We sell farm machinery online, straight to growers, and deliver it on pallets by road. We want to add an unmanned spraying aircraft with several rotors for field and orchard crops.

1. We expect to sell 6,000 a year. Works cost should stay under €5,000, batteries not included.
2. It carries 70 L of spray liquid, taken as 70 kg. Full lift must be at least 1.5 times the loaded weight.
3. It sprays at least 25 L/min in coarse drops and at least 8 L/min in fine ones. The pilot changes the drop size in flight.
4. One charge gives at least 5 minutes of hovering at full load. Batteries are changed by hand, without tools.
5. Ready to fly, it fits a square of 3.5 m. For transport it packs down by hand to a floor area of 1.2 by 1.2 m, with no loose parts to lose.
6. Two people must be able to lift it: 60 kg at most, with batteries and an empty tank.
7. The tank and pumps come off by hand for washing and repair.
8. Fully loaded, it stands safely on a 15° slope and survives landings at twice its weight.
9. It works in dust and chemical mist, and is hosed down every day.
10. It keeps its height over the crop and detects obstacles, also in dust and at night.
11. Blades, legs and other parts that stick out can be replaced by the owner with ordinary hand tools. Transport damage should cost us a posted part, not a returned aircraft.
12. After landing, the pilot can make everything that turns safe from the remote control.

**Design reasoning**

**Lifting 124 kg inside 3.5 m**

I budget 54 kg for the aircraft with batteries. With 70 kg of liquid it weighs 124 kg, or 1,216 N, so each of four rotors carries 304 N in hover.

Large, slow rotors need the least power. Four of 1,524 mm fill a square of about 3.15 m and sweep 7.3 m². Six rotors in a ring could be only about 1.17 m across at the 3.5 m limit. They would sweep 6.4 m² and need two more motors, controllers, arms and locks. The cost aim decides for four. The price is that the aircraft cannot fly on after losing a rotor. So that it falls on nobody, the flight computer keeps it below 10 m over the ground and 10 m/s, and stops the other three rotors within half a second. In that time it flies on for 5 m; then it falls for 1.4 s and lands 14 m further. The full thrust of three rotors on a tilted aircraft can add 7 m. An emptier aircraft would be thrown much further, so the flight computer lowers the thrust limit with the weight as the tank empties. With half its span that makes 28 m, so it stays 30 m inside a boundary set before take-off and 30 m short of anyone the radar finds. Strips of that width beside roads and houses stay unsprayed. The motors have no brakes, so whether their controllers can stop them in half a second must be worked out first; then the fall is to be tested over empty ground.

Hovering takes about 16 kW. At 1,550 rpm that is an estimated 22 N m per rotor. The bought motor parts, a 145 by 26 mm stator and its magnet ring, give 24 N m continuously and 40 N m at peak, so the drive is direct. At 60 kg empty, hovering needs about 23 N m, too near 24 for an estimate: torque and winding heat must be measured before release. Peak thrust is 540 N. Each motor leans 6° about its arm, so that its thrust helps the rotor's reaction to turn the aircraft: 304 × sin 6° × 1.13 m adds 36 N m to the 22 N m.

**Liquid and batteries at the centre**

The tank empties in flight, so it must hang under the middle. Batteries in a bay 300 mm behind it would shift the centre of mass by 13.5 × 300 / 54 = 75 mm when empty but only 33 mm when full, and the trim would wander. I stand both packs in the centre instead, in a well in the tank. The well costs about 8.5 L, which the tank regains in two wings, 1,040 mm from tip to tip.

Two 13-cell packs of 48.75 V and 20 Ah hold 1.95 kWh. Each gives 164 A in hover against a rating of 250 A. They plug down onto blade sockets, and two sprung bolts lock each pack.

**Folding arms that carry cables and a hose**

Full thrust bends the inner arm tube most at its socket's mouth: 540 N × 840 mm = 454 N m. A 50 × 2 mm tube of 6061-T6 has a section modulus of 3,480 mm³, which gives 130 MPa at peak and 73 MPa in hover. Carbon tube of the same section would save about 1.2 kg on four arms, but aluminium, which yields at 240 MPa and bears lasting swings from 0 to about 140 MPa against 0 to 130 MPa here, is strong enough and serves the price.

At the fold the moment is 540 × 629 mm = 340 N m. One long hinge pin would cross the cables and the rear arms' 14 mm hose. I use two short 12 mm pins per arm, one above and one below, with 29 mm clear between their heads. If the pins took the whole moment, each would see about 6.5 kN, or 38 MPa in double shear where its screw's thread hollows it.

A jaw closes round the joint, and a lever draws it tight past centre. A sprung catch holds the lever, so nothing has to be unscrewed or put away. The fold's axis is tilted by 10° to lift a folded motor over the next arm, and clips hold the folded arms together.

**Motor and propeller**

The shaft runs in two 6003 bearings. Its head lies over the bell's hub, so thrust does not depend on the press fit. Vents and fan blades in the bell draw cooling air through the windings.

The two blades rock together by 4° each way on rubber buffers. Each turns on its own M10 bolt between friction washers, so it folds for transport and can be changed with a hex key and a spanner. The blades are moulded in PA6-GF30, which suits 48,000 a year.

**Frame and removable spraying gear**

Two die-cast crossbeams turn the arms' loads into two extruded side beams. The casting gives the swept ends and bosses in one piece, and the extrusion gives closed edges without welding. Screws clamp each corner, and 8 mm dowels carry the shear.

The tank hangs in a welded box-tube frame with its own legs. Two cone-nosed pins locate it, and four draw latches of 2 kN hold it. At full thrust about 80 kg of module pulls 80 × 17.3 = 1.4 kN, or 350 N per latch. Plugs and push-fit hose couplings part by hand.

**Drops that change in flight**

Fixed nozzles set the drop size by their holes and pressure. Spinning discs set it by speed, so I hang one under each rear rotor. A 60 mm disc throwing 15 L/min at 6,000 rpm needs 0.25 kg/s × 628 rad/s × 0.03² = 0.14 N m. At 16,000 rpm the same sum gives 0.13 N m for 5 L/min. A motor of 0.15 N m leaves little for the drag of seal and air, but the brief's 12.5 and 4 L/min per disc need only 0.12 and 0.10 N m. It cannot throw full flow with fine drops. Each pump's rubber vane wheel should move 4 cm³ a turn, which gives 15 L/min at 3,750 rpm.

**Legs that can be posted**

Bent hoops would need replacing whole. Four straight 30 × 2.5 mm tubes are sawn and drilled, and they come off with M4 screws. A landing at twice the weight puts 608 N on each foot. Without any help from the crossbars, the bending at the socket's mouth is 608 × 177 mm = 108 N m, or 79 MPa, and 157 MPa if only two feet take it; the tube yields at 240 MPa. Crossbars tie the legs and carry rubber saddles under the tank.

**Current, sensing and stopping**

Two 16 mm² leads and a signal cable run inside each arm to a finned controller case in the downwash. The rear arms add the hose and the disc motor's lead. The boxes close on gaskets, and their cable seals are slit, so that leads go in with their plugs on. Cameras alone would fail in dust and darkness, so a scanning radar sits in the nose with them. The remote control drops an arming line, which cuts the gate drivers' supply and the set speeds of the spray motors.

**Processes at 6,000 a year**

This volume pays for dies and moulds: A380 for the arm joints and motor parts, glass-filled nylon for handles and guards. The tank is rotomoulded, because its mould is cheap for its size. Tubes and extrusions are sawn and drilled in jigs.

**Building and servicing**

The frame is screwed square, and its dowel holes are then reamed through both beams. Motors and arms are built apart and bolted on, followed by nose, hood and handles. The tank module is built separately and latched underneath. Propellers and batteries go on last. In service the four latches open the aircraft into its two halves.

**Check against the brief**

1. Cost: not costed; the sum must be done before release. Four rotors, aluminium tubes, castings and the rotomoulded tank serve it.
2. Lift: met on the motors' peak torque, 2,146 N upward against 1,216 N, or 1.76 times. The tank is laid out for 70 L, to be confirmed by filling.
3. Flow: 30 L/min coarse and 10 L/min fine by calculation. Pump slip, drop sizes and the disc motors' thin torque margin are to be tested.
4. Hovering: 5.8 minutes by calculation on 80% of the charge, or 5.4 if it weighs 60 kg empty, to be tested. Batteries change by hand: met.
5. Size: ready to fly, met at about 3.15 by 3.1 m. Folded, missed: the arms come to about 1.1 m by estimate, but the rear blades rest 30° outward of them, with their tips about 1.4 m apart. They must rest closer in, at an angle still to be found. The folded front blades are in the way there, so these must turn inward too, and the antennas beside them must move. The model that follows doesn't have this change, and its release waits for it.
6. Mass: to be weighed. The budget is 54 kg, but a sum of the pieces comes close to 60 kg. If the scales show more, carbon arm tubes would save 1.2 kg. At 60 kg the lift ratio is still about 1.7.
7. Removal by hand: met. The upper half then needs a stand, with its arms open or folded, because the spray discs hang lower than the rest of it. We deliver one with the aircraft, to be kept where the tank is washed: a second box-tube frame with legs, crossbars, pins and hooks but no tank, 3.9 kg, on which the four latches close. It isn't in the model yet. The discs hang as high over it as in the whole aircraft. With half the track at 285 mm and the centre of mass below 650 mm, it tips at about 24°. Folding only the front arms moves 11 kg back by 0.9 m, and so the centre of mass of the 36 kg without batteries by 0.28 m. The rear feet stand 0.34 m back, which is enough on a level floor.
8. Slope: met. With half the track at 285 mm and the centre of mass below 520 mm, it tips at about 29°. Landing: the leg tubes have margin. On two feet a socket would see 137 MPa at its weld without gusset and crossbar, where 6061 yields at about 115 MPa. What these two take must be worked out, and the welded joints then need a drop test.
9. Dust and washing: to be tested. The 6003 bearings must be sealed ones, which the parts list doesn't ask for yet.
10. Height and obstacles: to be tested.
11. Repair: met for blades, legs and feet. The disc units' hoses have crimped clamps that need pincers, so each posted unit brings 0.8 mm stainless wire instead. The owner cuts the old clamp off, lays the wire twice round the hose and twists it tight with ordinary pliers. Folded flat, the twist needs about 2 mm of the 4 mm that the hollow stalk leaves beside the hose. The smooth tail stretches the 10 mm bore to 11.3 mm, which seals it under the wire, and at 0.5 bar the liquid pushes the hose off with only about 5 N. Partly missed elsewhere: a disc motor's lead runs unbroken through the arm to its plug at the tank, and with that plug on, a new lead doesn't pass the rubber that grips the leads in the tube. Until the lead has a second plug near the disc, for which room is still to be found, a broken disc unit is posted with its arm. Arm tubes are bonded into their fittings, so a bent arm is posted as one unit. A question to the buyer: may a whole arm count as the posted part?
12. Remote stop: provided, to be tested.

The tank has no baffles, so sloshing needs flight tests when it is half full. The moulded blades need fatigue tests.

design.py (build123d, millimetres) builds the pieces and their assembly, and ends with product, the parts list, where each made piece names the folder of its shop programs. Its other words: bodies: what moves as one, the first standing still; joins: how the copies of a body hold; joints: a tree, each at 0 in the pose drawn; stops: copies that meet at the end of a range; followers: pushed along until they touch; springs: their two ends; cables: drawn only; order: each copy with the way it comes from, and how far; show: about six seconds of the product at work; bends: pressed aside as the other moves; carries: the load of its use; yearly: how many are made in a year; spec: the ratings, loads, sizes and flows of such a product; drives: what moves each axis; tools: tool points with their payload; balances: it walks, flies, swims or balances; tolerances: datums, sizes and fits that matter, by piece. Part 1 of 6:

FILE: design.py
"""Spraying quadcopter with a 70 litre tank. The nose points to -y, the aircraft's left to +x."""

import functools
import math
from collections import namedtuple

from build123d import *


Bore = namedtuple("Bore", "at along d depth tap thread ream", defaults=(0, 0, 0))
UP, DOWN, PLUS_X, MINUS_X, PLUS_Y, MINUS_Y = (0, 0, 1), (0, 0, -1), (1, 0, 0), (-1, 0, 0), (0, 1, 0), (0, -1, 0)
BOTH = (1, -1)
TAP_DRILL = {3: 2.5, 4: 3.3, 5: 4.2, 6: 5.0, 8: 6.8}
PITCH = {3: 0.5, 4: 0.7, 5: 0.8, 6: 1.0, 8: 1.25}
CAST_DRAFT, CORE_DRAFT, MOULD_DRAFT, PIN_DRAFT, FORGE_DRAFT = 2, 3, 1, 0.6, 4
WALL = 2.5  # of the boxes for the electronics
COVE, RIB_COVE = 1.2, 0.8  # inside corners of mouldings: between walls, and at the roots of ribs and bosses
GATE_RELIEF, RELIEF_DEPTH = (12, 4, 1), 0.8  # pocket in a casting for the gate scar of the moulding that sits on it


def sin(degrees):
    return math.sin(math.radians(degrees))


def cos(degrees):
    return math.cos(math.radians(degrees))


def tan(degrees):
    return math.tan(math.radians(degrees))


def corners(x, y):
    return [(x, y), (-x, y), (x, -y), (-x, -y)]


def circle(radius, count, start=0):
    return [(radius * cos(start + k * 360 / count), radius * sin(start + k * 360 / count)) for k in range(count)]


def tapped(at, along, size, thread):
    return Bore(at, along, TAP_DRILL[size], thread + 3 * PITCH[size], size, thread)


# Centre frame
KNEE_X, KNEE_Y, KNEE_Z = 115, 205, 42  # where each arm's axis leaves its crossbeam
SWEEP, DIHEDRAL, CANT = 39, 2.5, 6
BEAM_Z, BEAM_W, BEAM_H, BEAM_WALL, BEAM_DRAFT, BEAM_EDGE = 520, 72, 88, 3, 1.5, 5
ROOT_FACE, ROOT_WALL, ROOT_BORE, ROOT_BOLTS = 48, 9, 58.2, corners(23, 30)
KNEE_WALL, ROOT_COVE, ROOT_DEPTH = 4.5, 4, 11  # inner wall beyond each knee, radius at the end walls, depth of the pilot bore
KNEE_RIB_X, KNEE_RIB_T, KNEE_RIB_DRAFT, KNEE_RIB_EDGE = 94, 6, 1.1, [(28, 0), (17, 58, 40), (-32, 72)]  # a rib at each knee; its edge (y, z) arches over the cables
ROOT = Pos(KNEE_X, 0, KNEE_Z) * Rot(0, 0, SWEEP) * Rot(0, -DIHEDRAL, 0)
ROOT_MIRRORED = Pos(-KNEE_X, 0, KNEE_Z) * Rot(0, 0, 180 - SWEEP) * Rot(0, -DIHEDRAL, 0)
SIDE_X, SIDE_W, SIDE_WEB, SIDE_WALL, SIDE_LENGTH = 133, 18, 3, 2, 327
JOINT_Y, JOINT_PITCH, JOINT_ZS, JOINT_DOWEL, CELL_WEB = 145, 15, (9, 79), (8, 12), 5  # a screw and a dowel in each cell of the side beam
CELL_X = (CELL_WEB + SIDE_W - SIDE_WALL) / 2
LUG_H, LUG_CUTTER, LUG_END = 87, 20, -41
LEDGE_Y, LEDGE_T, LEDGE_HOLE_Y, LEDGE_HOLE_XS = 121, 5, 136, (-54, -20, 20, 54)
WINDOW_X, WINDOW_Z, WINDOW = 80, 42, (64, 44)  # cable ways
NOSE_PORT, NOSE_PORT_Z, ANTENNA_PORT = 32, 49, (10, 125, 34)
# the loom in the front crossbeam's port: diameter, x on each side, and z from the port's middle
LOOM = {"radio": (3, 2.5, 9), "antenna": (3, 7.5, 9), "battery": (3, 2.5, 3), "front": (4.5, 8, 3.8), "rear": (4.5, 12, -1), "supply": (5, 8, -5.5), "payload": (8, 0, -4)}
PORT = Pos(0, BEAM_W / 2 - NOSE_PORT_Z * tan(BEAM_DRAFT), NOSE_PORT_Z) * Rot(BEAM_DRAFT - 90, 0, 0)
HANDLE_W, HANDLE_SCREW = 28, 13
HANDLE_TOP = [(230, 0), (228, 30, 9), (-41, 82, 30), (-196, 20, 12), (-229, 18, 7), (-230, 0)]
HANDLE_ARCH = [(-178, 0), (-36, 56, 20), (168, 17, 8), (178, 0)]
LATCH_Y, LATCH_SCREWS = 96, [(s * 12.5, z) for s in BOTH for z in (47, 62)]
LATCH_PIVOT, BAIL_PIVOT, BAIL, BAIL_STRETCH, LATCH_OPEN = (25.5, 27), (24, 37), (4, 28), 0.15, 68  # shut, the bail pulls 1.5 inside the lever's pivot
LOCATOR, LOCATOR_Y, LOCATOR_PLAY, LOCATOR_KNURL = (8, 38), 125, 0.5, 0.07  # two pins, corner to corner, place the platform on the payload frame
DUCT_Z, DUCT, DUCT_LENGTH, DUCT_SCREW_Y, DUCT_SCREW_Z = 17, (30, 26), 180, 60, 6.5
GUIDE_Z, GUIDE, GUIDE_DEPTH, GUIDE_SCREWS = 59, (232, 54), 38, [(y, -10) for y in (-68, -24, 24, 68)]
BATTERY, BATTERY_Z, BATTERY_GAP, BATTERY_NOSE = (189, 112, 300), 345, 6, (90, 27, 55)
CATCH_Z, VOLTS, PACK_Y = 607, 48.75, (BATTERY[1] + BATTERY_GAP) / 2
BOLT_AT, BOLT_REACH, BOLT_TRAVEL, BOLT_SCREW_Y = 22, 5, 6, 17  # sprung bolts that lock each pack from both sides
BOLT_SEATS = [Pos(s * PACK_Y, GUIDE[1] / 2, 0) * Rot(MOULD_DRAFT - 90, 0, -90) * Pos(BOLT_AT, 0, 0) for s in BOTH]
CRADLE_T, CRADLE_W, CRADLE_Y, CRADLE_FLANGE, CRADLE_BEND, CRADLE_CORNER = 1.5, 186, 116, 148, 2, 5
CRADLE_SLOTS, CRADLE_SLOT = [(x, z) for x in range(-72, 73, 18) for z in (35, 85, 135)], (36, 7)
CRADLE_DRAINS, CRADLE_DRAIN = [(x, y) for x in (-58, 0, 58) for y in (-84, -28, 28, 84)], 46
SOCKET, SOCKET_Y, BLADE_XS = (140, 26, 65), 133, (-25, -15, -5, 5, 15, 25)
BUS, BUS_ZS, BUS_SCREW_X, BUS_LUG_X = (108, 16, 3), (26, 48), 12, 46
POWER_LUG, HUB_LUG = (12, 2, 10, 21), (10, 1.2, 7, 19)  # width, thickness, barrel, reach from the hole
COVER_SCREW_X, COVER_SCREW_Z, COVER_DEPTH, LUG_BAY = 32, 60.5, 18, (40, 12, 12.5, 62.5)  # the bay: from x, depth, floor and roof
ANTENNA_X, ANTENNA_Y, ANTENNA_SHELF = 40, 152, 69
ANTENNA_T, ANTENNA_W, ANTENNA_FOOT, ANTENNA_SCREW_ZS = 4, 36, 19, (30, 48)

# Nose, measured from the underside of the front crossbeam's middle
TONGUE_T, TONGUE_SCREWS = 4, corners(72, 16)
NOSE_FRONT, NOSE_BOTTOM, DECK_Z, DECK_T = -193, 10, 66, 3
AVIONICS_Y, AVIONICS_SCREWS, AVIONICS_PORT = -94, corners(36, 30), 24
COMPUTER, COMPUTER_LID_T, COMPUTER_BOARD, COMPUTER_BOARD_Z, COMPUTER_BOARD_HOLES = (62, 108, 28), 1.5, (52, 98), 19, corners(21, 44)
HUB, HUB_BOARD, HUB_BOARD_Z, HUB_BOARD_HOLES, HUB_NOTCH = (86, 100, 38), (60, 90), -27, corners(25, 40), (32, 23)
HUB_SOCKETS = {"battery": (5.5, 31), "front": (8, 23), "rear": (12, 14), "computer": (0, 5), "payload": (0, -9), "supply": (0, -26)}
COMPUTER_SOCKETS = {"hub": (0, -7), "radar": (0, 2), "camera": (0, 11), "antenna": (15, -5), "video": (-3, 36), "command": (6, 43)}
SPRAY_SOCKETS = {"payload": (0, 26), "disc": (12, 9), "pump": (12, -16), "level": (0, -27)}
BOARD_T, BOARD_CORNER, BOARD_HOLE = 1.6, 3, 3.2
HUB_LEADS, SENSOR_LEADS, LEVEL_LEAD_D = (11, -12), (4.5, -11), 6
SOCKET_PEGS, SOCKET_PITCH = (8, -2.3), 5.7  # Mega-Fit with two pins a row, and what each further one adds
BREATHER = (3, 12, 0.3)  # hole, and the membrane over it
SEAL_SQUEEZE = 0.7  # of a cable seal at each edge of its notch
HOOD_ROWS = [(62, 70, 41, 141), (-10, 53, 43, 143), (-90, 48, 41, 133), (-175, 46, 36, 113)]  # y, half width at the foot and the shoulder, crown
HOOD_HEM = [(-171, DECK_Z), (-128, DECK_Z), (-112, 84), (-12, 116), (4, 114), (14, 100), (59, 124)]
HOOD_WALL, HOOD_LEAN, HOOD_BACK = 2.5, 10, (57, 160)
HOOD_POSTS = [(34, -152, DECK_Z), (-34, -152, DECK_Z), (28, 0, BEAM_H + TONGUE_T), (-28, 0, BEAM_H + TONGUE_T)]
GRILLE, GRILLE_Z, HOOD_RECESS, HOOD_RECESS_Y = (54, 24), 92, (30, 40, 1), -40
RADAR_Y, RADAR_Z, RADAR_D, RADAR_FROM, RADAR_TO = -237, 42, 86, -78, 112
RADAR_SCREWS = [(s * 58, y) for s in BOTH for y in (-168, -182)]
CAMERA_W, CAMERA_SCREWS = 38, [(20, 22), (20, -22)]
NOSE_HALF, CAMERA_PORT_D = (90, 74), 12
CAMERA_PORT = Pos(-NOSE_HALF[1], NOSE_FRONT, NOSE_BOTTOM) * Rot(0, 0, math.degrees(math.atan2(NOSE_HALF[0] - NOSE_HALF[1], -20 - NOSE_FRONT))) * Rot(0, CAST_DRAFT, 0) * Pos(0, 30, 30) * Plane.YZ.location

# Arms, measured along each arm from the crossbeam's knee
TUBE_D, TUBE_WALL, SLEEVE_D, SLEEVE_BORE, TUBE_PORT = 50, 2, 58, 50.4, 25  # the bore takes drawn tube of 50 +-0.2 and its bond line
FOLD_AT, COLLAR_X, CONTROLLER_AT, CLIP_AT, MOTOR_AT = 283, 75, 736, 824, 912
FOLD_FRONT, FOLD_REAR, FOLD_TILT = 135, 123.5, 10  # the tilt lifts a folded motor over the next arm
FLANGE, FLANGE_T, SOCKET_IN, SOCKET_OUT, SOCKET_SEAT, SOCKET_PIN = (70, 82), 7, 36, 24, -32, 15
FORK_END, FORK_SEAT, FORK_PIN, FORK_MOUTH, FORK_IN, FORK_OUT = -85, -30, -66, -26.5, 32.1, 37.5
FORK_FACE = Plane((FORK_MOUTH, 40, 0), z_dir=(cos(MOULD_DRAFT), sin(MOULD_DRAFT), 0))
FORK_TROUGH, FORK_FLOOR, FORK_FLATS, FORK_CUTTER = 31.3, 5, (-17, 34), 10
FORK_WEB, CABLE_WAY, PIN_HEAD_T = (17, 20.6), (44, 29), 2  # inner cheeks, and the clear way between the heads of the two hinge pins
KNUCKLE_FROM, KNUCKLE_SEAT, KNUCKLE_TO, KNUCKLE_PIN, KNUCKLE_EAR = 24, 29, 92, 54, 30.5
KNUCKLE_EAR_T, KNUCKLE_EAR_R, KNUCKLE_LAND, KNUCKLE_PORT = (8.5, 6.2), 16, 30, 47
PIVOT_Y, PIVOT_D, BUSH_D, TUBE_PIN_D, PIN_GRIP, BEND_FROM = 22, 12, 14, 6, 0.02, 54
GROMMET_AT, SLACK_R, SLACK_COILS = 632, 8.5, ((80, 900), (112, 540))  # pitch and degrees of the cables' slack coil, front and rear
COLLAR_W, COLLAR_R, LOCK_Z, LOCK_PIN_D, LEVER_Y, LOCK_GAP = 26, 36, 47, 8, 26, 10
JAW_BACK, JAW_BOSS, JAW_OPEN, LEVER_FREE, LEVER_OPEN, LEVER_SLOT = 50, 20, 99.5, 60, 80.5, 17.5
LOCK_SCREW = (8, 25)  # set so that the shut lever clamps the knuckle with 1.5 kN
TRIGGER_PIN, TRIGGER_PIN_D, TRIGGER_W, TRIGGER_OPEN = (-36, 31.5), 3, 14, 12
TRIGGER_NOSE, TRIGGER_SPRING = (-39.5, 12, 5), (6, 0.6, 10)  # tip, underside and height of the fork's nose; outside, wire and fitted length
TRIGGER_SEAT = Pos(0, *TRIGGER_PIN) * Rot(28, 0, 0) * Pos(0, -16, -6)
INNER_FROM, INNER_TO = ROOT_FACE + SOCKET_SEAT, FOLD_AT + FORK_SEAT
OUTER_FROM, OUTER_TO = FOLD_AT + KNUCKLE_SEAT, MOTOR_AT + 48
CONTROLLER, TRAY_FLOOR, TRAY_TOP, GASKET_T, GASKET_GAP, CASE_H = (160, 84), 26, 42, 1, 0.8, 15
FIN_FROM, FIN_TO, FINS, FIN_TOP = -32, 54, 15, 23
STRAP_X, STRAP_Y, STRAP_W, STRAP_EAR = 73, 30.5, 14, 10
CONTROLLER_PORT_X, CONTROLLER_PORT, PHASE_YS, PHASE_Z, PHASE_NOTCH = -62, 21.6, (-15, 0, 15), 36, (44, 12)
CONTROLLER_BOARD, CONTROLLER_BOARD_T, CONTROLLER_BOARD_Z, CONTROLLER_BOARD_HOLES = (150, 76), 2.4, 5, corners(61, 32)
BOARD_FACE = TRAY_TOP + GASKET_GAP + CONTROLLER_BOARD_Z - CONTROLLER_BOARD_T  # the parts hang from it toward the tube
LENS_X, LENS = -51, (22, 72, 7)
THERMAL_PAD, THERMAL_PAD_X, THERMAL_GAP = (52, 74, 1.5), 28, 1.2  # the pad is squeezed by a fifth
POWER_PADS, SIGNAL_X, PHASE_X, BULLET, BULLET_HOLE = (-61, 5.8), -71, 67, (11, 14), 6.2
CLIP_CRADLE, CLIP_W, CLIP_WRAP, CLIP_LINING = (73.5, 39), 12, 200, 3.5  # where the other tube lies when both arms are folded
MOUNT, MOUNT_TOP, MOUNT_DECK, MOUNT_BOTTOM, MOUNT_SLIT = (92, 62), 46, 5, 34, 0.5
MOUNT_SCREWS, MOUNT_EAR, CAP_EAR, HANGER_X = corners(40, 36), 22, 22, 33  # tall ears in line with the saddles bear the screws' pull
MOUNT_PEG_X, MOUNT_PEG_Y, MOUNT_PEG_Z = 12, 36, 6.5  # side screws whose tips enter the tube and set the motor's lean
MOUNT_PEGS = [Rot(0, 0, turn) * Pos(s * MOUNT_PEG_X, MOUNT_PEG_Y, MOUNT_SLIT) * Rot(CAST_DRAFT - 90, 0, 0) * Pos(0, -MOUNT_PEG_Z, 0) for turn in (0, 180) for s in BOTH]
GUARD_DEPTH, GUARD_SCREWS = 22, [(16, 33), (-16, 33)]
GUARD_SEAT = Pos(MOUNT[0] / 2, 0, MOUNT_SLIT) * Rot(0, -CAST_DRAFT, 0) * Plane.YZ.location
LANES = {"power": (8, 4.5, 9, 7.5), "signal": (4.5, 0, 17, 12), "hose": (14, 0, -12, -10.3), "disc": (4, 11, -10, -7)}  # diameter, y and z in the tubes, z at the fold
SKID_H, HANGER_T = 88, 4

# Motors, measured from the top of the mount
STATOR_D, STATOR_BORE, STATOR_Z, STATOR_H, SLOTS, POLES = 145, 112, 14, 26, 36, 42
MOTOR_D, IRON_BORE, IRON_FROM, IRON_TO, BELL_TOP = 164, 154, 11, 44, 54
BEARING, BEARING_ZS, HUB_TOP = (17, 35, 10), (5, 30), 42  # 6003
SHAFT_SEAT, SHAFT_HEAD, SHAFT_PILOT, BELL_HUB_Z, SHAFT_HEAD_Z = 20, 26, 12, 43, 51
CIRCLIP_GROOVE = (16.2, 1.1)  # DIN 471
MOTOR_SCREWS, BEARING_COVER_X, COOLING_SCREW_Y = corners(29, 19), 25, 44
PHASE_PORT_X, STATOR_KEY = -67, 5
BELL_VENTS, BELL_VENT_W, BELL_VENT_R, BELL_VENT_Z = 24, 13, 71, 46
AIR_WINDOW = [(7, 33, 2), (36, 33, 2), (23, 44.5, 20), (7, 49.5, 2)]

# Propellers, measured from the top of the bell
PROPELLER_D, BLADE_PIVOT, BLADE_ROOT_T, BLADE_BOLT, BLADE_FOLD = 1524, 55, 12, 10, (113.4, 115.4)
YOKE, YOKE_SCREWS, YOKE_IN, YOKE_OUT, TEETER_Z, TEETER = (80, 66, 6), corners(30, 24), 23, 30, 34, 4
BLOCK, BLOCK_BAR, BLOCK_BOLT_X = (42, 43.6, 22), (23, 2), 14  # the bar: thickness and edge radius
PLATE, PLATE_PAD, FRICTION_T = (154, 44, 6), 4, 1
SPOT_FACE_D, SPOT_FACE_DEPTH = 20, 1.2  # lets a blade's bolt stand out of its lock nut and still clear the bell
BUFFER_X, BUFFER_D = 30, 14
BLADE_SLEEVE_D, BLADE_BUSH_D, WASHER_SQUEEZE = 14, 16, 0.1
# along the blade from its pivot: leading edge, trailing edge, thickness, pitch angle, rise
BLADE_ROWS = [(20, 19, -19, 10, 0, 0), (45, 21, -23, 8, 5, 0.8), (80, 33, -48, 6.6, 16, 3), (130, 42, -70, 6.8, 20, 6.5), (200, 42, -70, 6.7, 18.5, 11),
              (300, 38, -60, 6.6, 15.5, 15.5), (420, 32, -48, 6.4, 13, 19), (540, 25, -37, 5.6, 11, 21), (640, 17, -30, 4.2, 10, 21.5), (PROPELLER_D / 2 - BLADE_PIVOT, 2, -25, 2.4, 9, 21)]
BLADE_EDGE, BLADE_ROOT, BLADE_CAMBER = 1, (21, 26), 0.025
AEROFOIL = [(0, 0, 0), (0.04, 0.45, 0.16), (0.14, 0.84, 0.5), (0.32, 1, 0.9), (0.55, 0.78, 0.98), (0.8, 0.38, 0.6), (1, 0, 0)]  # chord, thickness, camber

# Payload frame and landing gear
RAIL, RAIL_WALL, RAIL_X, RAIL_Y, MODULE_Y = (40, 25), 2.5, 135, 205, -18
RAIL_Z = BEAM_Z - RAIL[1]
HOOK, HOOK_Z, HOOK_LIP, HOOK_BACK = (10, 20, 8), 505, 2.5, (2.8, 7)
SPLAY, LEG_D, LEG_WALL, FOOT_D, FOOT_LENGTH, FOOT_SEAT = 24, 30, 2.5, 38, 116, 16
LEG_RUN = (RAIL_Z - FOOT_D / 2) / cos(SPLAY)  # from the rail's underside to the foot's middle
LEG_RAKE = math.degrees(math.asin(sin(SPLAY) * sin(45)))  # of the crossbar and the foot against the leg's square
LEG_SOCKET_D, LEG_SOCKET_WALL, LEG_SOCKET_LENGTH, LEG_FROM = 35, 2.4, 85, 10
GUSSET, CROSSBAR_WALL = (90, 78, 4), 2  # along the rail, down the socket, thickness
LEG_SCREW_AT, TEE_AT, TEE_SCREW, FOOT_SCREW = 60, 318, 22, 50
TEE_LENGTH, TEE_BRANCH, TEE_SEAT, CROSSBAR_D, CROSSBAR_FROM, CROSSBAR_SCREW = 64, 58, 18.5, 25, 24, 44
CROSSBAR_X, CROSSBAR_Y = (v + TEE_AT * sin(SPLAY) * sin(45) for v in (RAIL_X, RAIL_Y))
CROSSBAR_Z, CROSSBAR_LENGTH = RAIL_Z - TEE_AT * cos(SPLAY), 2 * (CROSSBAR_Y - CROSSBAR_FROM)

# Tank
TANK_W, TANK_D, TANK_END_D, TANK_WALL, TANK_EDGE = 1040, 404, 356, 3, 35
TANK_BOTTOM, TANK_WING, TANK_TIP, TANK_DECK, TANK_PARTING = 172, 266, 290, 440, 370
TANK_SLOPE, SADDLE_H, SADDLE_LENGTH = 27, 19, 240
INSERT_HEAD, INSERT_D, TANK_SCREW_Y = 4, 9, 60
TANK_SCREWS = [(x, MODULE_Y + y) for x, y in corners(RAIL_X, TANK_SCREW_Y)]
TANK_TOP = RAIL_Z - INSERT_HEAD
HUMP_X, HUMP_Y, HUMP_SLOPES = 170, 160, (30, 76)
TANK_STEP, TANK_STEP_Z, TANK_STEP_SLOPE, TANK_GRIP, TANK_RECESS = 6, 336, 32, (110, 22, 408), (170, 24, 395)  # the last two: length, depth and floor
WELL, WELL_Z, DRAIN_Y, DRAIN_D, DRAIN_WALL = (204, 252), 336, -45, 16, 2
FILLER_X, NECK_D, NECK_TOP, FILLER_D, STRAINER_D = 372, 160, 460, 148, 140
CAP_D, CAP_SKIRT, CAP_SEAL_T, CAP_GAP, VENT_D = 222, 17, 3, 2, 44
STARTS, THREAD_LEAD, THREAD_ARC, THREAD_H, THREAD_TIP, THREAD_Z = 4, 24, 36, 4, 2.3, 16.5  # moulded lugs that shut a cap in an eighth of a turn
THREAD_PLAY, THREAD_FLANK = 0.8, 0.1  # on the radius, and the slope of a flank
CAP_THREAD_Z = THREAD_Z - THREAD_TIP - (THREAD_H - THREAD_PLAY) * THREAD_FLANK - (NECK_TOP - TANK_DECK + CAP_GAP)
OUTLET_Y, OUTLET_D, OUTLET_BARB_X, OUTLET_BARB_Z, SENSOR_Y, SENSOR_D, SENSOR_STEM = 10, 48, 13, -18, -163, 20, 15  # the sensor looks up in front of the batteries' well

# Pumps and atomisers
BRACKET_T, BRACKET_W, BRACKET_H, BRACKET_SHELF, BRACKET_Z = 2.5, 170, 212, 78, 175
BRACKET_SCREWS, SPRAY_HUB_Z = [(s * 72, z) for s in BOTH for z in (85, 195)], 155
PUMP_X, PUMP_Y, PUMP_H, PUMP_D, PUMP_SCREWS = 48, 42, 32, 62, circle(34, 4, 45)
CHAMBER_D, CHAMBER_H, CAM_RISE, PORT_Z, PORT_END, VANES = 40, 21, 2, -24.5, 58, 8  # 4 cm3 a turn after slip, 15 litres a minute at 3750 rpm
PUMP_SHAFT, PUMP_FLAT, WEAR_PLATE_T, IMPELLER_HUB_H, VALVE_STEM, COLLET_AT = 8, 3, 2, 15, 12, 15
LIP_SEAL, PUMP_PILOT, PUMP_FLANGE_T, VANE_PRELOAD = (16, 7), 2, 10, 1.3
HOSE_D, HOSE_BORE, LEAD_PORT, LEVEL_LEAD_Y, DISC_PLUG = 14, 10, 10, 18, 27
OUTLET_TAIL, VALVE_END, SHELL_TAIL = 52, PORT_END + 36, 20  # tips of the hose tails
STALK_LENGTH, STALK_D, STALK_TAPER, STALK_LAP, STALK_LEAN = 250, 42, 1.4, 18, 4
STALK_FLANGE = Rot(0, STALK_LEAN, 0)
STALK_END_R = STALK_D / 2 - STALK_LENGTH * tan(STALK_TAPER)
SHELL_D, SHELL_LENGTH, BULKHEAD_Z, LEAD_X, BLEED_Z = 44, 108, -42, 10, -60
SHELL_DRAIN_D = 4  # lets rain and wash water off the bulkhead, on its low side
LEAD_SEAL_GAP = 1.15  # for O-rings of 1.5 cord
NOZZLE_SCREW_R, NOZZLE_EARS, NOZZLE_EAR_T = 25.5, 3, 2.5
SPRAY_MOTOR, NOZZLE_H, DISC_D, DISC_Z, DISC_RIBS = (30, 52), 14, 60, -22, 36

# Standard fasteners: head diameter and height, or width across flats, height of the hexagon and height in all
CAP_HEADS = {3: (5.5, 3), 4: (7, 4), 5: (8.5, 5), 6: (10, 6), 8: (13, 8), 10: (16, 10)}
BUTTON_HEADS = {3: (5.7, 1.65), 4: (7.6, 2.2), 5: (9.5, 2.75), 6: (10.5, 3.3)}
PAN_HEADS = {2.9: (5.5, 2.4), 4.2: (8, 3.5)}
LOCK_NUTS = {4: (7, 3.2, 5), 5: (8, 4.7, 6.2), 6: (10, 5.2, 7), 8: (13, 6.8, 9.2), 10: (16, 8.4, 11.4)}
THIN_NUTS = {8: (13, 4, 4), 12: (18, 6, 6)}

# The four arms: name, side in x, side in y, and where the blades point
ARMS = [("front left", 1, -1, 103), ("front right", -1, -1, 104), ("rear left", 1, 1, 108), ("rear right", -1, 1, 35)]
STOWED_ROTORS, STOWED_BLADE = (-6.1, -30), 93.3  # folded blades against their arm, front and rear, and against their hub


# ---------------------------------------------------------------- sketches and features


def level(z):
    """Sketch plane at a height: x across, y up the sheet."""
    return Plane.XY.offset(z)


def across(x):
    """Sketch plane square to x: y across, z up the sheet."""
    return Plane.YZ.offset(x)


def side(y):
    """Sketch plane square to y, facing -y: x across, z up the sheet."""
    return Plane.XZ.offset(-y)


def outline(points, plane=Plane.XZ):
    """A sketch through corners (u, v), or (u, v, radius) where they are rounded."""
    if sum(a[0] * b[1] - a[1] * b[0] for a, b in zip(points, [*points[1:], points[0]])) < 0:
        points = points[::-1]
    turns = []
    for before, here, after in zip([points[-1], *points], points, [*points[1:], points[0]]):
        corner = Vector(here[:2])
        if len(here) < 3:
            turns.append([corner])
            continue
        back, on = (Vector(before[:2]) - corner).normalized(), (Vector(after[:2]) - corner).normalized()
        half, radius = back.get_angle(on) / 2, here[2]
        middle = corner + (back + on).normalized() * (radius / sin(half) - radius)
        turns.append([corner + back * (radius / tan(half)), middle, corner + on * (radius / tan(half))])
    edges = []
    for turn, following in zip(turns, [*turns[1:], turns[0]]):
        if len(turn) == 3:
            edges.append(Edge.make_three_point_arc(*turn))
        if (turn[-1] - following[0]).length > 1e-6:
            edges.append(Edge.make_line(turn[-1], following[0]))
    return Face(Wire(edges)).moved(plane.location)


def symmetric(half):
    """The corners of an outline from those of its right half."""
    return [*half, *((-p[0], *p[1:]) for p in reversed(half) if p[0])]


def disc(d, plane=Plane.XY, at=(0, 0)):
    return Face(Wire.make_circle(d / 2)).moved(plane.location * Pos(*at))


def oblong(width, height, radius=0, plane=Plane.XY, at=(0, 0)):
    spots = [(at[0] + i * width / 2, at[1] + j * height / 2) for i, j in ((1, 1), (-1, 1), (-1, -1), (1, -1))]
    return outline([(*p, radius) for p in spots] if radius else spots, plane)


def prism(sketch, height, draft=0):
    """A sketch drawn out along its normal, or against it; with draft it narrows as it goes."""
    normal = sketch.normal_at() * math.copysign(1, height)
    if not draft:
        return Solid.extrude(sketch, normal * abs(height))
    seat = Plane(sketch.center(), z_dir=normal).location
    flat = Face(sketch.moved(seat.inverse()).outer_wire())
    solid = Solid.extrude_taper(flat if flat.normal_at().Z > 0 else -flat, (0, 0, abs(height)), draft)
    return (solid if solid.center().Z > 0 else solid.mirror(Plane.XY)).moved(seat)


def pad(sketch, height, draft=0, both=False, mode=Mode.ADD):
    """A drafted extrusion, to one side of the sketch or to both."""
    add([prism(sketch, way * height, draft) for way in (BOTH if both else (1,))], mode=mode)


def pocket(sketch, depth, draft=0, both=False):
    pad(sketch, depth, draft, both, Mode.SUBTRACT)


def basin(sketch, depth, draft):
    """A drafted pocket whose floor is rounded into its walls."""
    room = prism(sketch, depth, draft)
    floor = room.faces().sort_by(Axis(sketch.center(), sketch.normal_at() * depth))[-1]
    add(room.fillet(COVE, floor.edges()), mode=Mode.SUBTRACT)


def drill(bores):
    """Drilled holes with the drill's point, tapped or reamed where they say so."""
    tools = []
    for b in bores:
        wide, deep = (b.tap, b.thread) if b.tap else (b.ream, b.depth - 0.5)
        mouth = [(wide / 2, 0), (wide / 2, deep), (b.d / 2, deep)] if wide else [(b.d / 2, 0)]
        profile = outline([(0, 0), *mouth, (b.d / 2, b.depth), (0, b.depth + b.d / 2 / tan(59))])
        tools.append(Solid.revolve(profile, 360, Axis.Z).moved(Plane(b.at, z_dir=b.along).location))
    add(tools, mode=Mode.SUBTRACT)


def spot(place, x=0, y=0, z=0):
    """Where a point of a placed piece lies."""
    return tuple((place * Pos(x, y, z)).position)


def way(place, direction):
    """Where a direction of a placed piece points."""
    return tuple((Vector(spot(place, *direction)) - Vector(spot(place))).normalized())


def carried(place, bore):
    """A hole that is given in a placed piece's coordinates."""
    return bore._replace(at=spot(place, *bore.at), along=way(place, bore.along))


def turned(profile):
    """A plain round part from its half section (radius, z)."""
    with BuildPart() as part:
        revolve(outline(profile), Axis.Z)
    return part.part


def ring(bore, outside, height):
    return turned([(bore / 2, 0), (outside / 2, 0), (outside / 2, height), (bore / 2, height)])


def board_outline(size):
    return oblong(*size, BOARD_CORNER)


def circuit_board(shape, holes, large=(), thickness=BOARD_T):
    """The bare board with its screw holes, and the large holes (d, x, y) for pins and a socket's pegs."""
    with BuildPart() as board:
        extrude(shape, thickness)
        with Locations(*holes):
            Hole(BOARD_HOLE / 2)
        for d, *at in large:
            pocket(disc(d, Plane.XY, at), thickness)
    return board.part


def seal_moulding(notch):
    """Rubber entry whose groove takes the edges of a notch in a wall; the wall's rim is z = 0 and its outer face y = 0"""
    w, h = notch
    with BuildPart() as wall:
        extrude(outline([(0, 0), (-WALL, 0), (-WALL - 2 * h * tan(MOULD_DRAFT), -2 * h), (-2 * h * tan(MOULD_DRAFT), -2 * h)], Plane.YZ), w, both=True)
        pocket(oblong(w + 2 * SEAL_SQUEEZE, 20), -h - SEAL_SQUEEZE, CORE_DRAFT)
    with BuildPart() as seal:
        extrude(oblong(w + 5, WALL + 4, at=(0, -WALL / 2)), -h - 1.8)
        add(wall.part, mode=Mode.SUBTRACT)
    return seal.part


def seal_holes(leads):
    """A tight hole for each lead (d, x, z). Each is slit to the edge, so that its lead is laid in with the plug on; the slits close and are not drawn"""
    return [Bore((x, 2, z), MINUS_Y, d - 0.2, WALL + 5) for d, x, z in leads]


def lead_seal(notch, leads):
    with BuildPart() as seal:
        add(seal_moulding(notch))
        drill(seal_holes(leads))
    return seal.part


def gasket(size, radius, screws):
    """Flat seal for the rim of a box, with a ring round each screw"""
    with BuildPart() as sheet:
        with BuildSketch():
            RectangleRounded(*size, radius)
            RectangleRounded(size[0] - 7, size[1] - 7, radius - 3.5, mode=Mode.SUBTRACT)
            with Locations(*screws):
                Circle(5.6)
                Circle(2.3, mode=Mode.SUBTRACT)
        extrude(amount=GASKET_T)
    return sheet.part


# ---------------------------------------------------------------- centre frame


def crossbeam_plan(inset):
    """Corners of one end, swept along its arm, from the inner knee round to the outer one."""
    half, far = BEAM_W / 2 - inset, ROOT_FACE + 20
    mitre, tip = half * tan(SWEEP / 2), (KNEE_X + far * cos(SWEEP), far * sin(SWEEP))
    return [(KNEE_X + mitre, -half, 12 - inset), (tip[0] + half * sin(SWEEP), tip[1] - half * cos(SWEEP)),
            (tip[0] - half * sin(SWEEP), tip[1] + half * cos(SWEEP)), (KNEE_X - mitre, half, 12 + inset)]


def trim_ends(reach):
    for root in (ROOT, ROOT_MIRRORED):
        split(bisect_by=Plane(spot(root, reach), z_dir=way(root, PLUS_X)), keep=Keep.BOTTOM)


def crossbeam_body():
    with BuildPart() as body:
        pad(outline(symmetric(crossbeam_plan(0)), Plane.XY), BEAM_H, BEAM_DRAFT)
        fillet(body.edges().group_by(Axis.Z)[-1], BEAM_EDGE)
        trim_ends(ROOT_FACE)
    return body.part


def crossbeam_room():
    """The inner wall thickens beyond each knee, and both walls run into the end walls with a radius"""
    plan = [(WINDOW_X + WINDOW[0] / 2, BEAM_WALL - BEAM_W / 2), *crossbeam_plan(KNEE_WALL)[:2], *crossbeam_plan(BEAM_WALL)[2:]]
    with BuildPart() as room:
        pad(outline(symmetric(plan), Plane.XY), BEAM_H - BEAM_WALL, BEAM_DRAFT)
        trim_ends(ROOT_FACE - ROOT_WALL)
        fillet([e for e in room.edges() if e.length > BEAM_W and abs(e.center().X) > KNEE_X and e.center().Y > -BEAM_W / 4], ROOT_COVE)
        fillet(room.edges().group_by(Axis.Z)[-1], BEAM_EDGE - BEAM_WALL)
    return room.part


def crossbeam_bosses():
    return [*corners(KNEE_X, HANDLE_SCREW), *TONGUE_SCREWS]


def root_core(s, more=0):
    """Outer end of the core that opens an end wall for the arm's pilot bore."""
    x, y, z = spot(ROOT, ROOT_FACE - ROOT_WALL / 2)
    return oblong(35 + more, 51 + more, 17, across(s * (x + 22)), (y, z))


def crossbeam_casting():
    ledge, swept = KNEE_Y - LEDGE_Y, Plane(Pos(KNEE_X, 0, 0) * Rot(0, 0, SWEEP) * Pos(0, -BEAM_W / 2, 0))
    with BuildPart() as corner:  # lug, thickened wall and foot flange lead the arm's bending into the side beam
        pad(oblong(10, 48, 3, at=(SIDE_X - 3.3, -49)), LUG_H, 1)
        pad(oblong(62, 14, 3, swept, (15, 4)), LUG_H - 1, CAST_DRAFT)
        pad(outline([(-22, 1), (-22, -10), (ROOT_FACE + 1, -10, 6), (ROOT_FACE + 1, 1)], swept), 7, CAST_DRAFT)
    with BuildPart() as ribs:  # they hold the outer wall at each knee, where the arm's pull would spread the open beam
        with Locations(*[(s * KNEE_RIB_X, 0) for s in BOTH]):
            pad(oblong(KNEE_RIB_T, 2 * BEAM_W, 0, level(BEAM_H - 2)), 2 - BEAM_H, KNEE_RIB_DRAFT)
        extrude(outline([(BEAM_W, 0), *KNEE_RIB_EDGE, (-BEAM_W / 2, BEAM_H), (BEAM_W, BEAM_H)], Plane.YZ), KNEE_X, both=True, mode=Mode.INTERSECT)
    with BuildPart() as beam:
        add(crossbeam_body())
        pad(oblong(2 * SIDE_X - 2, ledge - 30, 4, at=(0, -ledge / 2 - 15)), LEDGE_T, CAST_DRAFT)
        add([corner.part, corner.part.mirror(Plane.YZ)])
        add(crossbeam_room() - ribs.part, mode=Mode.SUBTRACT)
        for x in (-50, 0, 50):
            pad(oblong(3.5, BEAM_W - 7, 0, level(BEAM_H - 2.5), (x, 0)), -14, CAST_DRAFT)
        with Locations(*crossbeam_bosses()):
            pad(disc(11, level(BEAM_H - 2)), -10, CORE_DRAFT)
            pocket(disc(3.6, level(BEAM_H - 12)), 9, CORE_DRAFT)
        for s in BOTH:
            pocket(oblong(*WINDOW, 10, side(-BEAM_W / 2 - 1), (s * WINDOW_X, WINDOW_Z)), -7, CORE_DRAFT)
            pocket(root_core(s), -s * 44, CORE_DRAFT)
            pocket(oblong(48, 30, 6, level(LEDGE_T), (s * 89, -60)), -LEDGE_T, CORE_DRAFT)
            pocket(oblong(*GATE_RELIEF, level(BEAM_H), (s * KNEE_X, HANDLE_TOP[0][0] - KNEE_Y - 1.2)), -RELIEF_DEPTH, 10)
    return beam.part


def crossbeam_holes():
    return [*(tapped((*at, BEAM_H), DOWN, 5, 14) for at in crossbeam_bosses()),
            *(tapped(spot(root, ROOT_FACE, *at), way(root, MINUS_X), 6, ROOT_WALL + 2) for root in (ROOT, ROOT_MIRRORED) for at in ROOT_BOLTS),
            *(Bore((x, LEDGE_HOLE_Y - KNEE_Y, 0), UP, 4.5, LEDGE_T + 1) for x in LEDGE_HOLE_XS),
            *(Bore((x, y, BEAM_H), DOWN, 3.4, BEAM_WALL + 1) for x, y, _ in HOOD_POSTS[2:]),
            *(tapped((s * SIDE_X, y - KNEE_Y, z), (-s, 0, 0), 5, 11) for s in BOTH for y, z in (*joint_screws(), *web_screws()) if y > 0),
            *(Bore((s * SIDE_X, y - KNEE_Y, z), (-s, 0, 0), JOINT_DOWEL[0] - 0.2, 11, ream=JOINT_DOWEL[0] - PIN_GRIP) for s in BOTH for y, z in joint_dowels() if y > 0),
            Bore(spot(PORT), way(PORT, DOWN), NOSE_PORT, BEAM_WALL + 1)]


def make_crossbeam():
    with BuildPart() as beam:
        add(crossbeam_casting())
        for s in BOTH:  # seats for the side beams
            pocket(oblong(LUG_CUTTER, 60 + LUG_CUTTER, LUG_CUTTER / 2, at=(s * (SIDE_X + LUG_CUTTER / 2), LUG_END - 30)), LUG_H + 1)
        for root in (ROOT, ROOT_MIRRORED):
            add(Solid.revolve(outline(tube_seat(ROOT_FACE, ROOT_FACE - ROOT_DEPTH, ROOT_BORE)), 360, Axis.X).moved(root), mode=Mode.SUBTRACT)
        drill(crossbeam_holes())
    return beam.part


def side_beam_section():
    """A web with a closed cell along each edge."""
    with BuildSketch() as section:
        add(outline([(0, 0, 1), (SIDE_W, 0, 3), (SIDE_W, SIDE_W, 3), (SIDE_WEB, SIDE_W, 0.5), (SIDE_WEB, BEAM_H - SIDE_W, 0.5),
                     (SIDE_W, BEAM_H - SIDE_W, 3), (SIDE_W, BEAM_H, 3), (0, BEAM_H, 1)], Plane.XY))
        with Locations(*[(CELL_X, z) for z in JOINT_ZS]):
            RectangleRounded(SIDE_W - CELL_WEB - SIDE_WALL, SIDE_W - 2 * SIDE_WALL, 1, mode=Mode.SUBTRACT)
    return section.face()


def joint_screws():
    return [(s * (JOINT_Y - JOINT_PITCH / 2), z) for s in BOTH for z in JOINT_ZS]


def joint_dowels():
    """They carry the arm's fore-and-aft bending, 4.9 kN each at full thrust; the screws only clamp.
    Once the frame is screwed up square, a stepped reamer sizes each hole through both beams: tight in the crossbeam, sliding in the side beam."""
    return [(s * (JOINT_Y + JOINT_PITCH / 2), z) for s in BOTH for z in JOINT_ZS]


def web_screws():
    return [(s * JOINT_Y, z) for s in BOTH for z in ANTENNA_SCREW_ZS]


def side_beam_holes():
    holes = [*((5.5, y, z) for y, z in (*joint_screws(), *web_screws())),
             *((4.5, s * DUCT_SCREW_Y, DUCT_Z + DUCT_SCREW_Z) for s in BOTH), *((6.4, s * LATCH_Y + y, z) for s in BOTH for y, z in LATCH_SCREWS),
             *((4.5, y, GUIDE_Z + z) for y, z in GUIDE_SCREWS), *((ANTENNA_PORT[0], s * ANTENNA_PORT[1], ANTENNA_PORT[2]) for s in BOTH)]
    return [*(Bore((0, y, z), PLUS_X, d, CELL_WEB + 1) for d, y, z in holes),
            *(Bore((0, y, z), PLUS_X, JOINT_DOWEL[0] - 0.2, CELL_WEB + 2, ream=JOINT_DOWEL[0] + 0.02) for y, z in joint_dowels()),
            *(Bore((SIDE_W, y, z), MINUS_X, 9.5, SIDE_WALL + 1) for y, z in (*joint_screws(), *joint_dowels())),
            Bore((CELL_X, LOCATOR_Y, 0), UP, LOCATOR[0] + LOCATOR_PLAY, SIDE_WALL + 1)]


def make_side_beam():
    with BuildPart() as beam:
        extrude(Plane.XZ * side_beam_section(), SIDE_LENGTH / 2, both=True)
        drill(side_beam_holes())
    return beam.part


def duct_section():
    """A channel with lips that keep the cables in"""
    w, h, t = DUCT[0], DUCT[1] / 2, 1.5
    return outline([(0, -h, 2), (0, h, 2), (-w, h, 2), (-w, h - 2.5), (t - w, h - 2.5), (t - w, h - t), (-t, h - t), (-t, t - h),
                    (t - w, t - h), (t - w, 0), (-w, 0), (-w, -h, 2)], Plane.XY)


def duct_holes():
    return [Bore((0, s * DUCT_SCREW_Y, DUCT_SCREW_Z), MINUS_X, 4.5, 3) for s in BOTH]


def make_cable_duct():
    with BuildPart() as duct:
        extrude(Plane.XZ * duct_section(), DUCT_LENGTH / 2, both=True)
        drill(duct_holes())
    return duct.part


def handle_body(inset):
    profile = outline([(HANDLE_TOP[0][0] + 0.7, -10), *HANDLE_TOP[1:-1], (HANDLE_TOP[-1][0] - 0.6, -10)], Plane.YZ)
    with BuildPart() as body:
        extrude(Face(profile.outer_wire().offset_2d(-inset)) if inset else profile, HANDLE_W, both=True)
        pad(oblong(HANDLE_W + 2 - 2 * inset, 500, 0, level(-5)), 100, MOULD_DRAFT, mode=Mode.INTERSECT)
        fillet([e for e in body.edges() if abs(e.center().X) > 5 and e.center().Z > -4], 6 - inset)
        split(bisect_by=Plane.XY)
    return body.part


def make_handle():
    wells = [(0, s * KNEE_Y + t * HANDLE_SCREW) for s in BOTH for t in BOTH]
    with BuildPart() as room:
        add(handle_body(3))
        with GridLocations(0, 40, 1, 8):  # ribs
            pocket(oblong(40, 3, 0, level(90)), -90, PIN_DRAFT)
        flanks = room.faces().filter_by(lambda f: abs(f.normal_at().Y) > 0.99 and abs(f.center().Y) < KNEE_Y)
        fillet(flanks.edges().filter_by(lambda e: e.center().Z > 1), RIB_COVE)
        with Locations(*wells):
            pocket(disc(17, level(50)), -50, MOULD_DRAFT)
    with BuildPart() as handle:
        add(handle_body(0))
        add(room.part, mode=Mode.SUBTRACT)
        pocket(outline(HANDLE_ARCH, Plane.YZ), HANDLE_W, both=True)
        with Locations(*wells):
            pocket(disc(11.6, level(50)), -46, MOULD_DRAFT)
            pocket(disc(5.7, level(4)), -4, MOULD_DRAFT)
    return handle.part


def battery_guide_moulding():
    """Side of the battery bay, with a divider between the packs. z points at the packs"""
    with BuildPart() as guide:
        pad(oblong(*GUIDE, 6), GUIDE_DEPTH, MOULD_DRAFT)
        basin(oblong(GUIDE[0] - 2 * WALL, GUIDE[1] - 2 * WALL, 3.5), GUIDE_DEPTH - WALL, MOULD_DRAFT)
        pad(oblong(4, GUIDE[1] - 6, 1.5, level(GUIDE_DEPTH)), 18, MOULD_DRAFT)
        fillet(guide.edges(Select.LAST).group_by(Axis.Z)[0], RIB_COVE)
        with Locations(*GUIDE_SCREWS):
            pad(disc(9, level(GUIDE_DEPTH - 1)), 1 - GUIDE_DEPTH, PIN_DRAFT)
            fillet(guide.edges(Select.LAST).group_by(Axis.Z)[-1], RIB_COVE)
            pocket(disc(3.6), 13, PIN_DRAFT)
            pocket(disc(5.5, level(GUIDE_DEPTH)), 15 - GUIDE_DEPTH, PIN_DRAFT)
    return guide.part


def battery_guide_holes():
    return [carried(seat, Bore((0, s * BOLT_SCREW_Y, 0), DOWN, 4.2, WALL + 1)) for seat in BOLT_SEATS for s in BOTH]


def make_battery_guide():
    with BuildPart() as guide:
        add(battery_guide_moulding())
        drill(battery_guide_holes())
    return guide.part


def make_battery_latch():
    """Case of a slam latch; x points at the pack, and the ends of the slot stop the bolt's thumb piece."""
    with BuildPart() as case:
        extrude(oblong(28, 2 * BOLT_SCREW_Y + 10, 4), 3)
        pad(oblong(30, 23, 2), 10, 3)
        pocket(oblong(16.4, 6.4, 0, across(-13), (0, 5)), 30)
        pocket(oblong(6 + BOLT_TRAVEL, 12.4, 0, level(10), (-BOLT_TRAVEL / 2, 0)), -3)
        with GridLocations(0, 2 * BOLT_SCREW_Y, 1, 2):
            Hole(2.15)
    return case.part


def make_battery_bolt():
    """Square underneath, where it lies on the pack's ledge; the pack pushes it back by its slope."""
    tip = SIDE_X - BOLT_AT - BATTERY[0] / 2 + BOLT_REACH
    with BuildPart() as bolt:
        extrude(outline([(-6, 2), (tip, 2), (tip, 2.8), (tip - BOLT_REACH - 0.6, 8), (-6, 8)]), 8, both=True)
        extrude(outline(symmetric([(3, 8), (3, 17, 2)])), 6, both=True)
    return bolt.part


def make_battery_cradle():
    """Perforated sling that carries both packs down into the tank's well"""
    t, r, top = CRADLE_T, CRADLE_BEND, BEAM_Z - BATTERY_Z
    half = [(CRADLE_Y + t, -t, r + t), (CRADLE_Y + t, top - t, r), (CRADLE_FLANGE, top - t), (CRADLE_FLANGE, top), (CRADLE_Y, top, r + t), (CRADLE_Y, 0, r)]
    with BuildPart() as cradle:
        extrude(outline(symmetric(half), Plane.YZ), CRADLE_W / 2, both=True)
        tips = cradle.edges().filter_by(Axis.Z).group_by(Axis.Y)
        fillet(tips[0] + tips[-1], CRADLE_CORNER)
        with BuildSketch(Plane.XZ):
            with Locations(*CRADLE_SLOTS):
                SlotOverall(*CRADLE_SLOT, rotation=90)
        extrude(amount=CRADLE_FLANGE, both=True, mode=Mode.SUBTRACT)
        with Locations(*[(x, s * LEDGE_HOLE_Y, top) for x in LEDGE_HOLE_XS for s in BOTH]):
            Hole(2.5, 2 * t)
        with Locations(*CRADLE_DRAINS):
            Hole(CRADLE_DRAIN / 2)
    return cradle.part


def make_battery():
    """13-cell pack with its connector nose toward +y."""
    w, d, h = BATTERY
    with BuildPart() as pack:
        extrude(oblong(w, d, 12), h)
        chamfer(pack.edges().group_by(Axis.Z)[-1] + pack.edges().group_by(Axis.Z)[0], 4)
        extrude(oblong(BATTERY_NOSE[0], 2 * BATTERY_NOSE[1], 6, level(h - BATTERY_NOSE[2]), (0, d / 2)), BATTERY_NOSE[2] - 6)
        pocket(oblong(w - 50, 56, 10, level(h)), -10)
        extrude(outline(symmetric([(68, h - 10), (62, h + 14, 8), (0, h + 14)]), Plane.XZ), 11, both=True)
        pocket(outline(symmetric([(54, h - 10), (51, h + 5, 4)]), Plane.XZ), 12, both=True)
        with Locations(*[(x, SOCKET_Y - 3 - (d + BATTERY_GAP) / 2) for x in BLADE_XS]):
            pocket(oblong(2, 14, 0, level(h - BATTERY_NOSE[2])), 16)
        for s in BOTH:
            pocket(oblong(24, 8, 0, across(s * w / 2), (0, CATCH_Z - BATTERY_Z + 4)), BOLT_REACH + 1, both=True)
        with GridLocations(w, 20, 2, 4):  # cooling channels
            pocket(oblong(10, 190, 4, across(-3), (0, 120)), 6)
        with GridLocations(16, 0, 4, 1):  # charge lamps
            pocket(oblong(10, 5, 2, level(h), (0, 40)), -1)
        pad(disc(14, level(h), (52, 40)), 2)
    return pack.part


def make_battery_socket():
    """Blade contacts on top, plus and minus terminals behind with a bay for the lugs at each end, and the data lead in its foot"""
    (w, d, h), (start, depth, floor, roof) = SOCKET, LUG_BAY
    with BuildPart() as socket:
        extrude(oblong(w, d, 1), h)
        with GridLocations(w, 0, 2, 1):
            pocket(oblong(w - 2 * start, 2 * depth, 0, level(floor), (0, d / 2)), roof - floor)
        for x in BLADE_XS:
            extrude(outline([(-9, h), (3, h), (3, h + 11), (0, h + 14), (-6, h + 14), (-9, h + 11)], across(x)), 1, both=True)
        drill(socket_threads())
    return socket.part


def socket_threads():
    return [*(tapped((x, LEDGE_HOLE_Y - SOCKET_Y, 0), UP, 4, 8) for x in LEDGE_HOLE_XS),
            *(tapped((s * BUS_SCREW_X, SOCKET[1] / 2, z), MINUS_Y, 5, 9) for s in BOTH for z in BUS_ZS),
            *(tapped((s * COVER_SCREW_X, SOCKET[1] / 2, COVER_SCREW_Z), MINUS_Y, 3, 9) for s in BOTH)]


def bus_bar_holes():
    return [(s * x, 0) for s in BOTH for x in (BUS_SCREW_X, BUS_LUG_X)]


def make_bus_bar():
    with BuildPart() as bar:
        extrude(oblong(*BUS[:2], 3), BUS[2])
        with Locations(*bus_bar_holes()):
            Hole(2.75)
    return bar.part


def make_lug(width, t, barrel, reach):
    """Crimped ring terminal, its barrel along x."""
    with BuildPart() as lug:
        extrude(oblong(1.5 * width, width, 3, at=(width / 4, 0)), t)
        extrude(disc(barrel, across(reach), (0, barrel / 2)), 0.75 * width - reach)
        Hole(2.65)
    return lug.part


def bus_cover_slots():
    """Ways for the leads through both end walls."""
    mouth, crown = -LUG_BAY[1] - 1, BUS[2] + POWER_LUG[2] / 2 + 4.1
    slot = outline(symmetric([(4 + (crown - mouth) * tan(CORE_DRAFT), mouth), (4, crown, 4)]), Plane.YZ)
    return [prism(slot.moved(Pos(-SOCKET[0], z - COVER_SCREW_Z, 0)), 2 * SOCKET[0]) for z in BUS_ZS]

def make_bus_cover():
    """Box that shuts the bus bars and lugs in against the socket, with a rib between plus and minus; z points away from the socket's back"""
    w, (_, depth, floor, roof) = SOCKET[0], LUG_BAY
    middle, inside, rib = (0, (floor + roof) / 2 - COVER_SCREW_Z), COVER_DEPTH - 2, sum(BUS_ZS) / 2
    with BuildPart() as cover:
        pad(oblong(w, roof - floor + 4, 3, at=middle), COVER_DEPTH, MOULD_DRAFT)
        for low, high in ((floor, rib - 0.8), (rib + 0.8, roof)):
            basin(oblong(w - 4, high - low, 2, at=(0, (low + high) / 2 - COVER_SCREW_Z)), inside, MOULD_DRAFT)
        for s in BOTH:
            pad(oblong(2, roof - floor - 2, at=(s * (w / 2 - 1), middle[1])), 0.3 - depth, MOULD_DRAFT)
            pad(disc(6.8, level(inside + 1), (s * COVER_SCREW_X, 0)), -inside - 1, PIN_DRAFT)
            pocket(disc(3.7, Plane.XY, (s * COVER_SCREW_X, 0)), COVER_DEPTH, PIN_DRAFT)
        add(bus_cover_slots(), mode=Mode.SUBTRACT)
    return cover.part


def antenna_screws():
    """Two pairs, so that a bracket fits either side."""
    return [(s * (ANTENNA_Y - JOINT_Y), z) for s in BOTH for z in ANTENNA_SCREW_ZS]


def make_antenna_bracket():
    t, x, z = ANTENNA_T, SIDE_WEB, ANTENNA_SHELF
    tip = ANTENNA_X + ANTENNA_W / 2
    with BuildPart() as bracket:
        extrude(outline([(x, ANTENNA_FOOT), (x + t, ANTENNA_FOOT), (x + t, z - t, t), (tip, z - t), (tip, z), (x, z, 2 * t)]), ANTENNA_W / 2, both=True)
        fillet(bracket.edges().filter_by(Axis.Z).group_by(Axis.X)[-1], 10)
        fillet(bracket.edges().filter_by(Axis.X).group_by(Axis.Z)[0], 3)
        pocket(disc(12.5, level(z), (ANTENNA_X, 0)), -t)
        for at in antenna_screws():
            pocket(disc(5.5, across(x), at), t)
    return bracket.part


def make_payload_plug():
    r = NOSE_PORT / 2
    return turned([(0, -10), (r - 1, -10), (r, -9), (r, 0), (r + 3.5, 0), (r + 3.5, 3), (r - 1, 3), (r - 1, 8), (r + 1, 8), (r + 1, 20), (9, 24), (6, 30), (0, 30)])


def make_plug_nut():
    with BuildPart() as nut:
        with BuildSketch():
            RegularPolygon(NOSE_PORT / 2 + 2, 6, major_radius=False)
            Circle(NOSE_PORT / 2, mode=Mode.SUBTRACT)
        extrude(amount=3.5)
    return nut.part


def make_grommet(bore, hole, panel):
    """Lines a hole in a panel that lies above z = 0"""
    r, lip = hole / 2, hole / 2 + 0.7
    return turned([(bore / 2, -1.5), (lip, -1.5), (lip, 0), (r, 0), (r, panel), (lip, panel), (lip, panel + 1.5), (bore / 2, panel + 1.5)])


def make_antenna():
    return turned([(0, -12), (6, -12), (6, 0), (19, 0), (21, 12), (21, 20), (20.3, 20.3), (20.3, 21), (21, 21.3), (21, 32, 2), (16.5, 36), (15.5, 147, 4), (0, 147)])


# ---------------------------------------------------------------- nose


def nose_back(z):
    """The frame's rear edge at a height. It leans away from the crossbeam, as the halves of its die shut along it"""
    return BEAM_H * tan(BEAM_DRAFT) - BEAM_W / 2 - 0.2 - (BEAM_H - z) * tan(CORE_DRAFT)


def nose_body(inset):
    """Two sloping cheeks with the deck sunk between them: the skin, or the room under it."""
    top = BEAM_H + (0 if inset else TONGUE_T)
    with BuildPart() as body:
        pad(outline(symmetric([(NOSE_HALF[0] - inset, -20), (NOSE_HALF[1] - inset, NOSE_FRONT + inset, 14 - inset)]), level(NOSE_BOTTOM)), 90, CAST_DRAFT)
        profile = [*((nose_back(z) + 3 * inset, z) for z in (0, top)), (-52 + inset / 3, top, 30), (-154, DECK_Z - inset, 30), (-210, DECK_Z - inset), (-210, 0)]
        extrude(outline(profile, across(-100)), 200, mode=Mode.INTERSECT)
        pocket(oblong(104 + 2 * inset, 200 + 8 * inset, 6, level(100), (0, -137)), DECK_Z - inset - 100, CAST_DRAFT)
    return body.part


def hood_frame_casting():
    with BuildPart() as frame:
        add(nose_body(0))
        add(nose_body(DECK_T), mode=Mode.SUBTRACT)
        pad(oblong(166, 62, 1.5, level(BEAM_H), (0, -5)), TONGUE_T, CAST_DRAFT)
        with Locations(*RADAR_SCREWS):
            pad(disc(9, level(DECK_Z - 1)), -9, CORE_DRAFT)
            pocket(disc(3, level(DECK_Z - 10)), 7, CORE_DRAFT)
        pocket(disc(AVIONICS_PORT + 0.4, level(DECK_Z), (0, AVIONICS_Y)), -DECK_T, CORE_DRAFT)
        pocket(oblong(24, 4, 0, level(DECK_Z - DECK_T), (0, 1.6 - BEAM_W / 2)), DECK_T, CORE_DRAFT)  # room for the loom's grommet
        pocket(oblong(*GATE_RELIEF, level(DECK_Z), (0, HOOD_HEM[0][0] + 1.2)), -RELIEF_DEPTH, 10)
    return frame.part
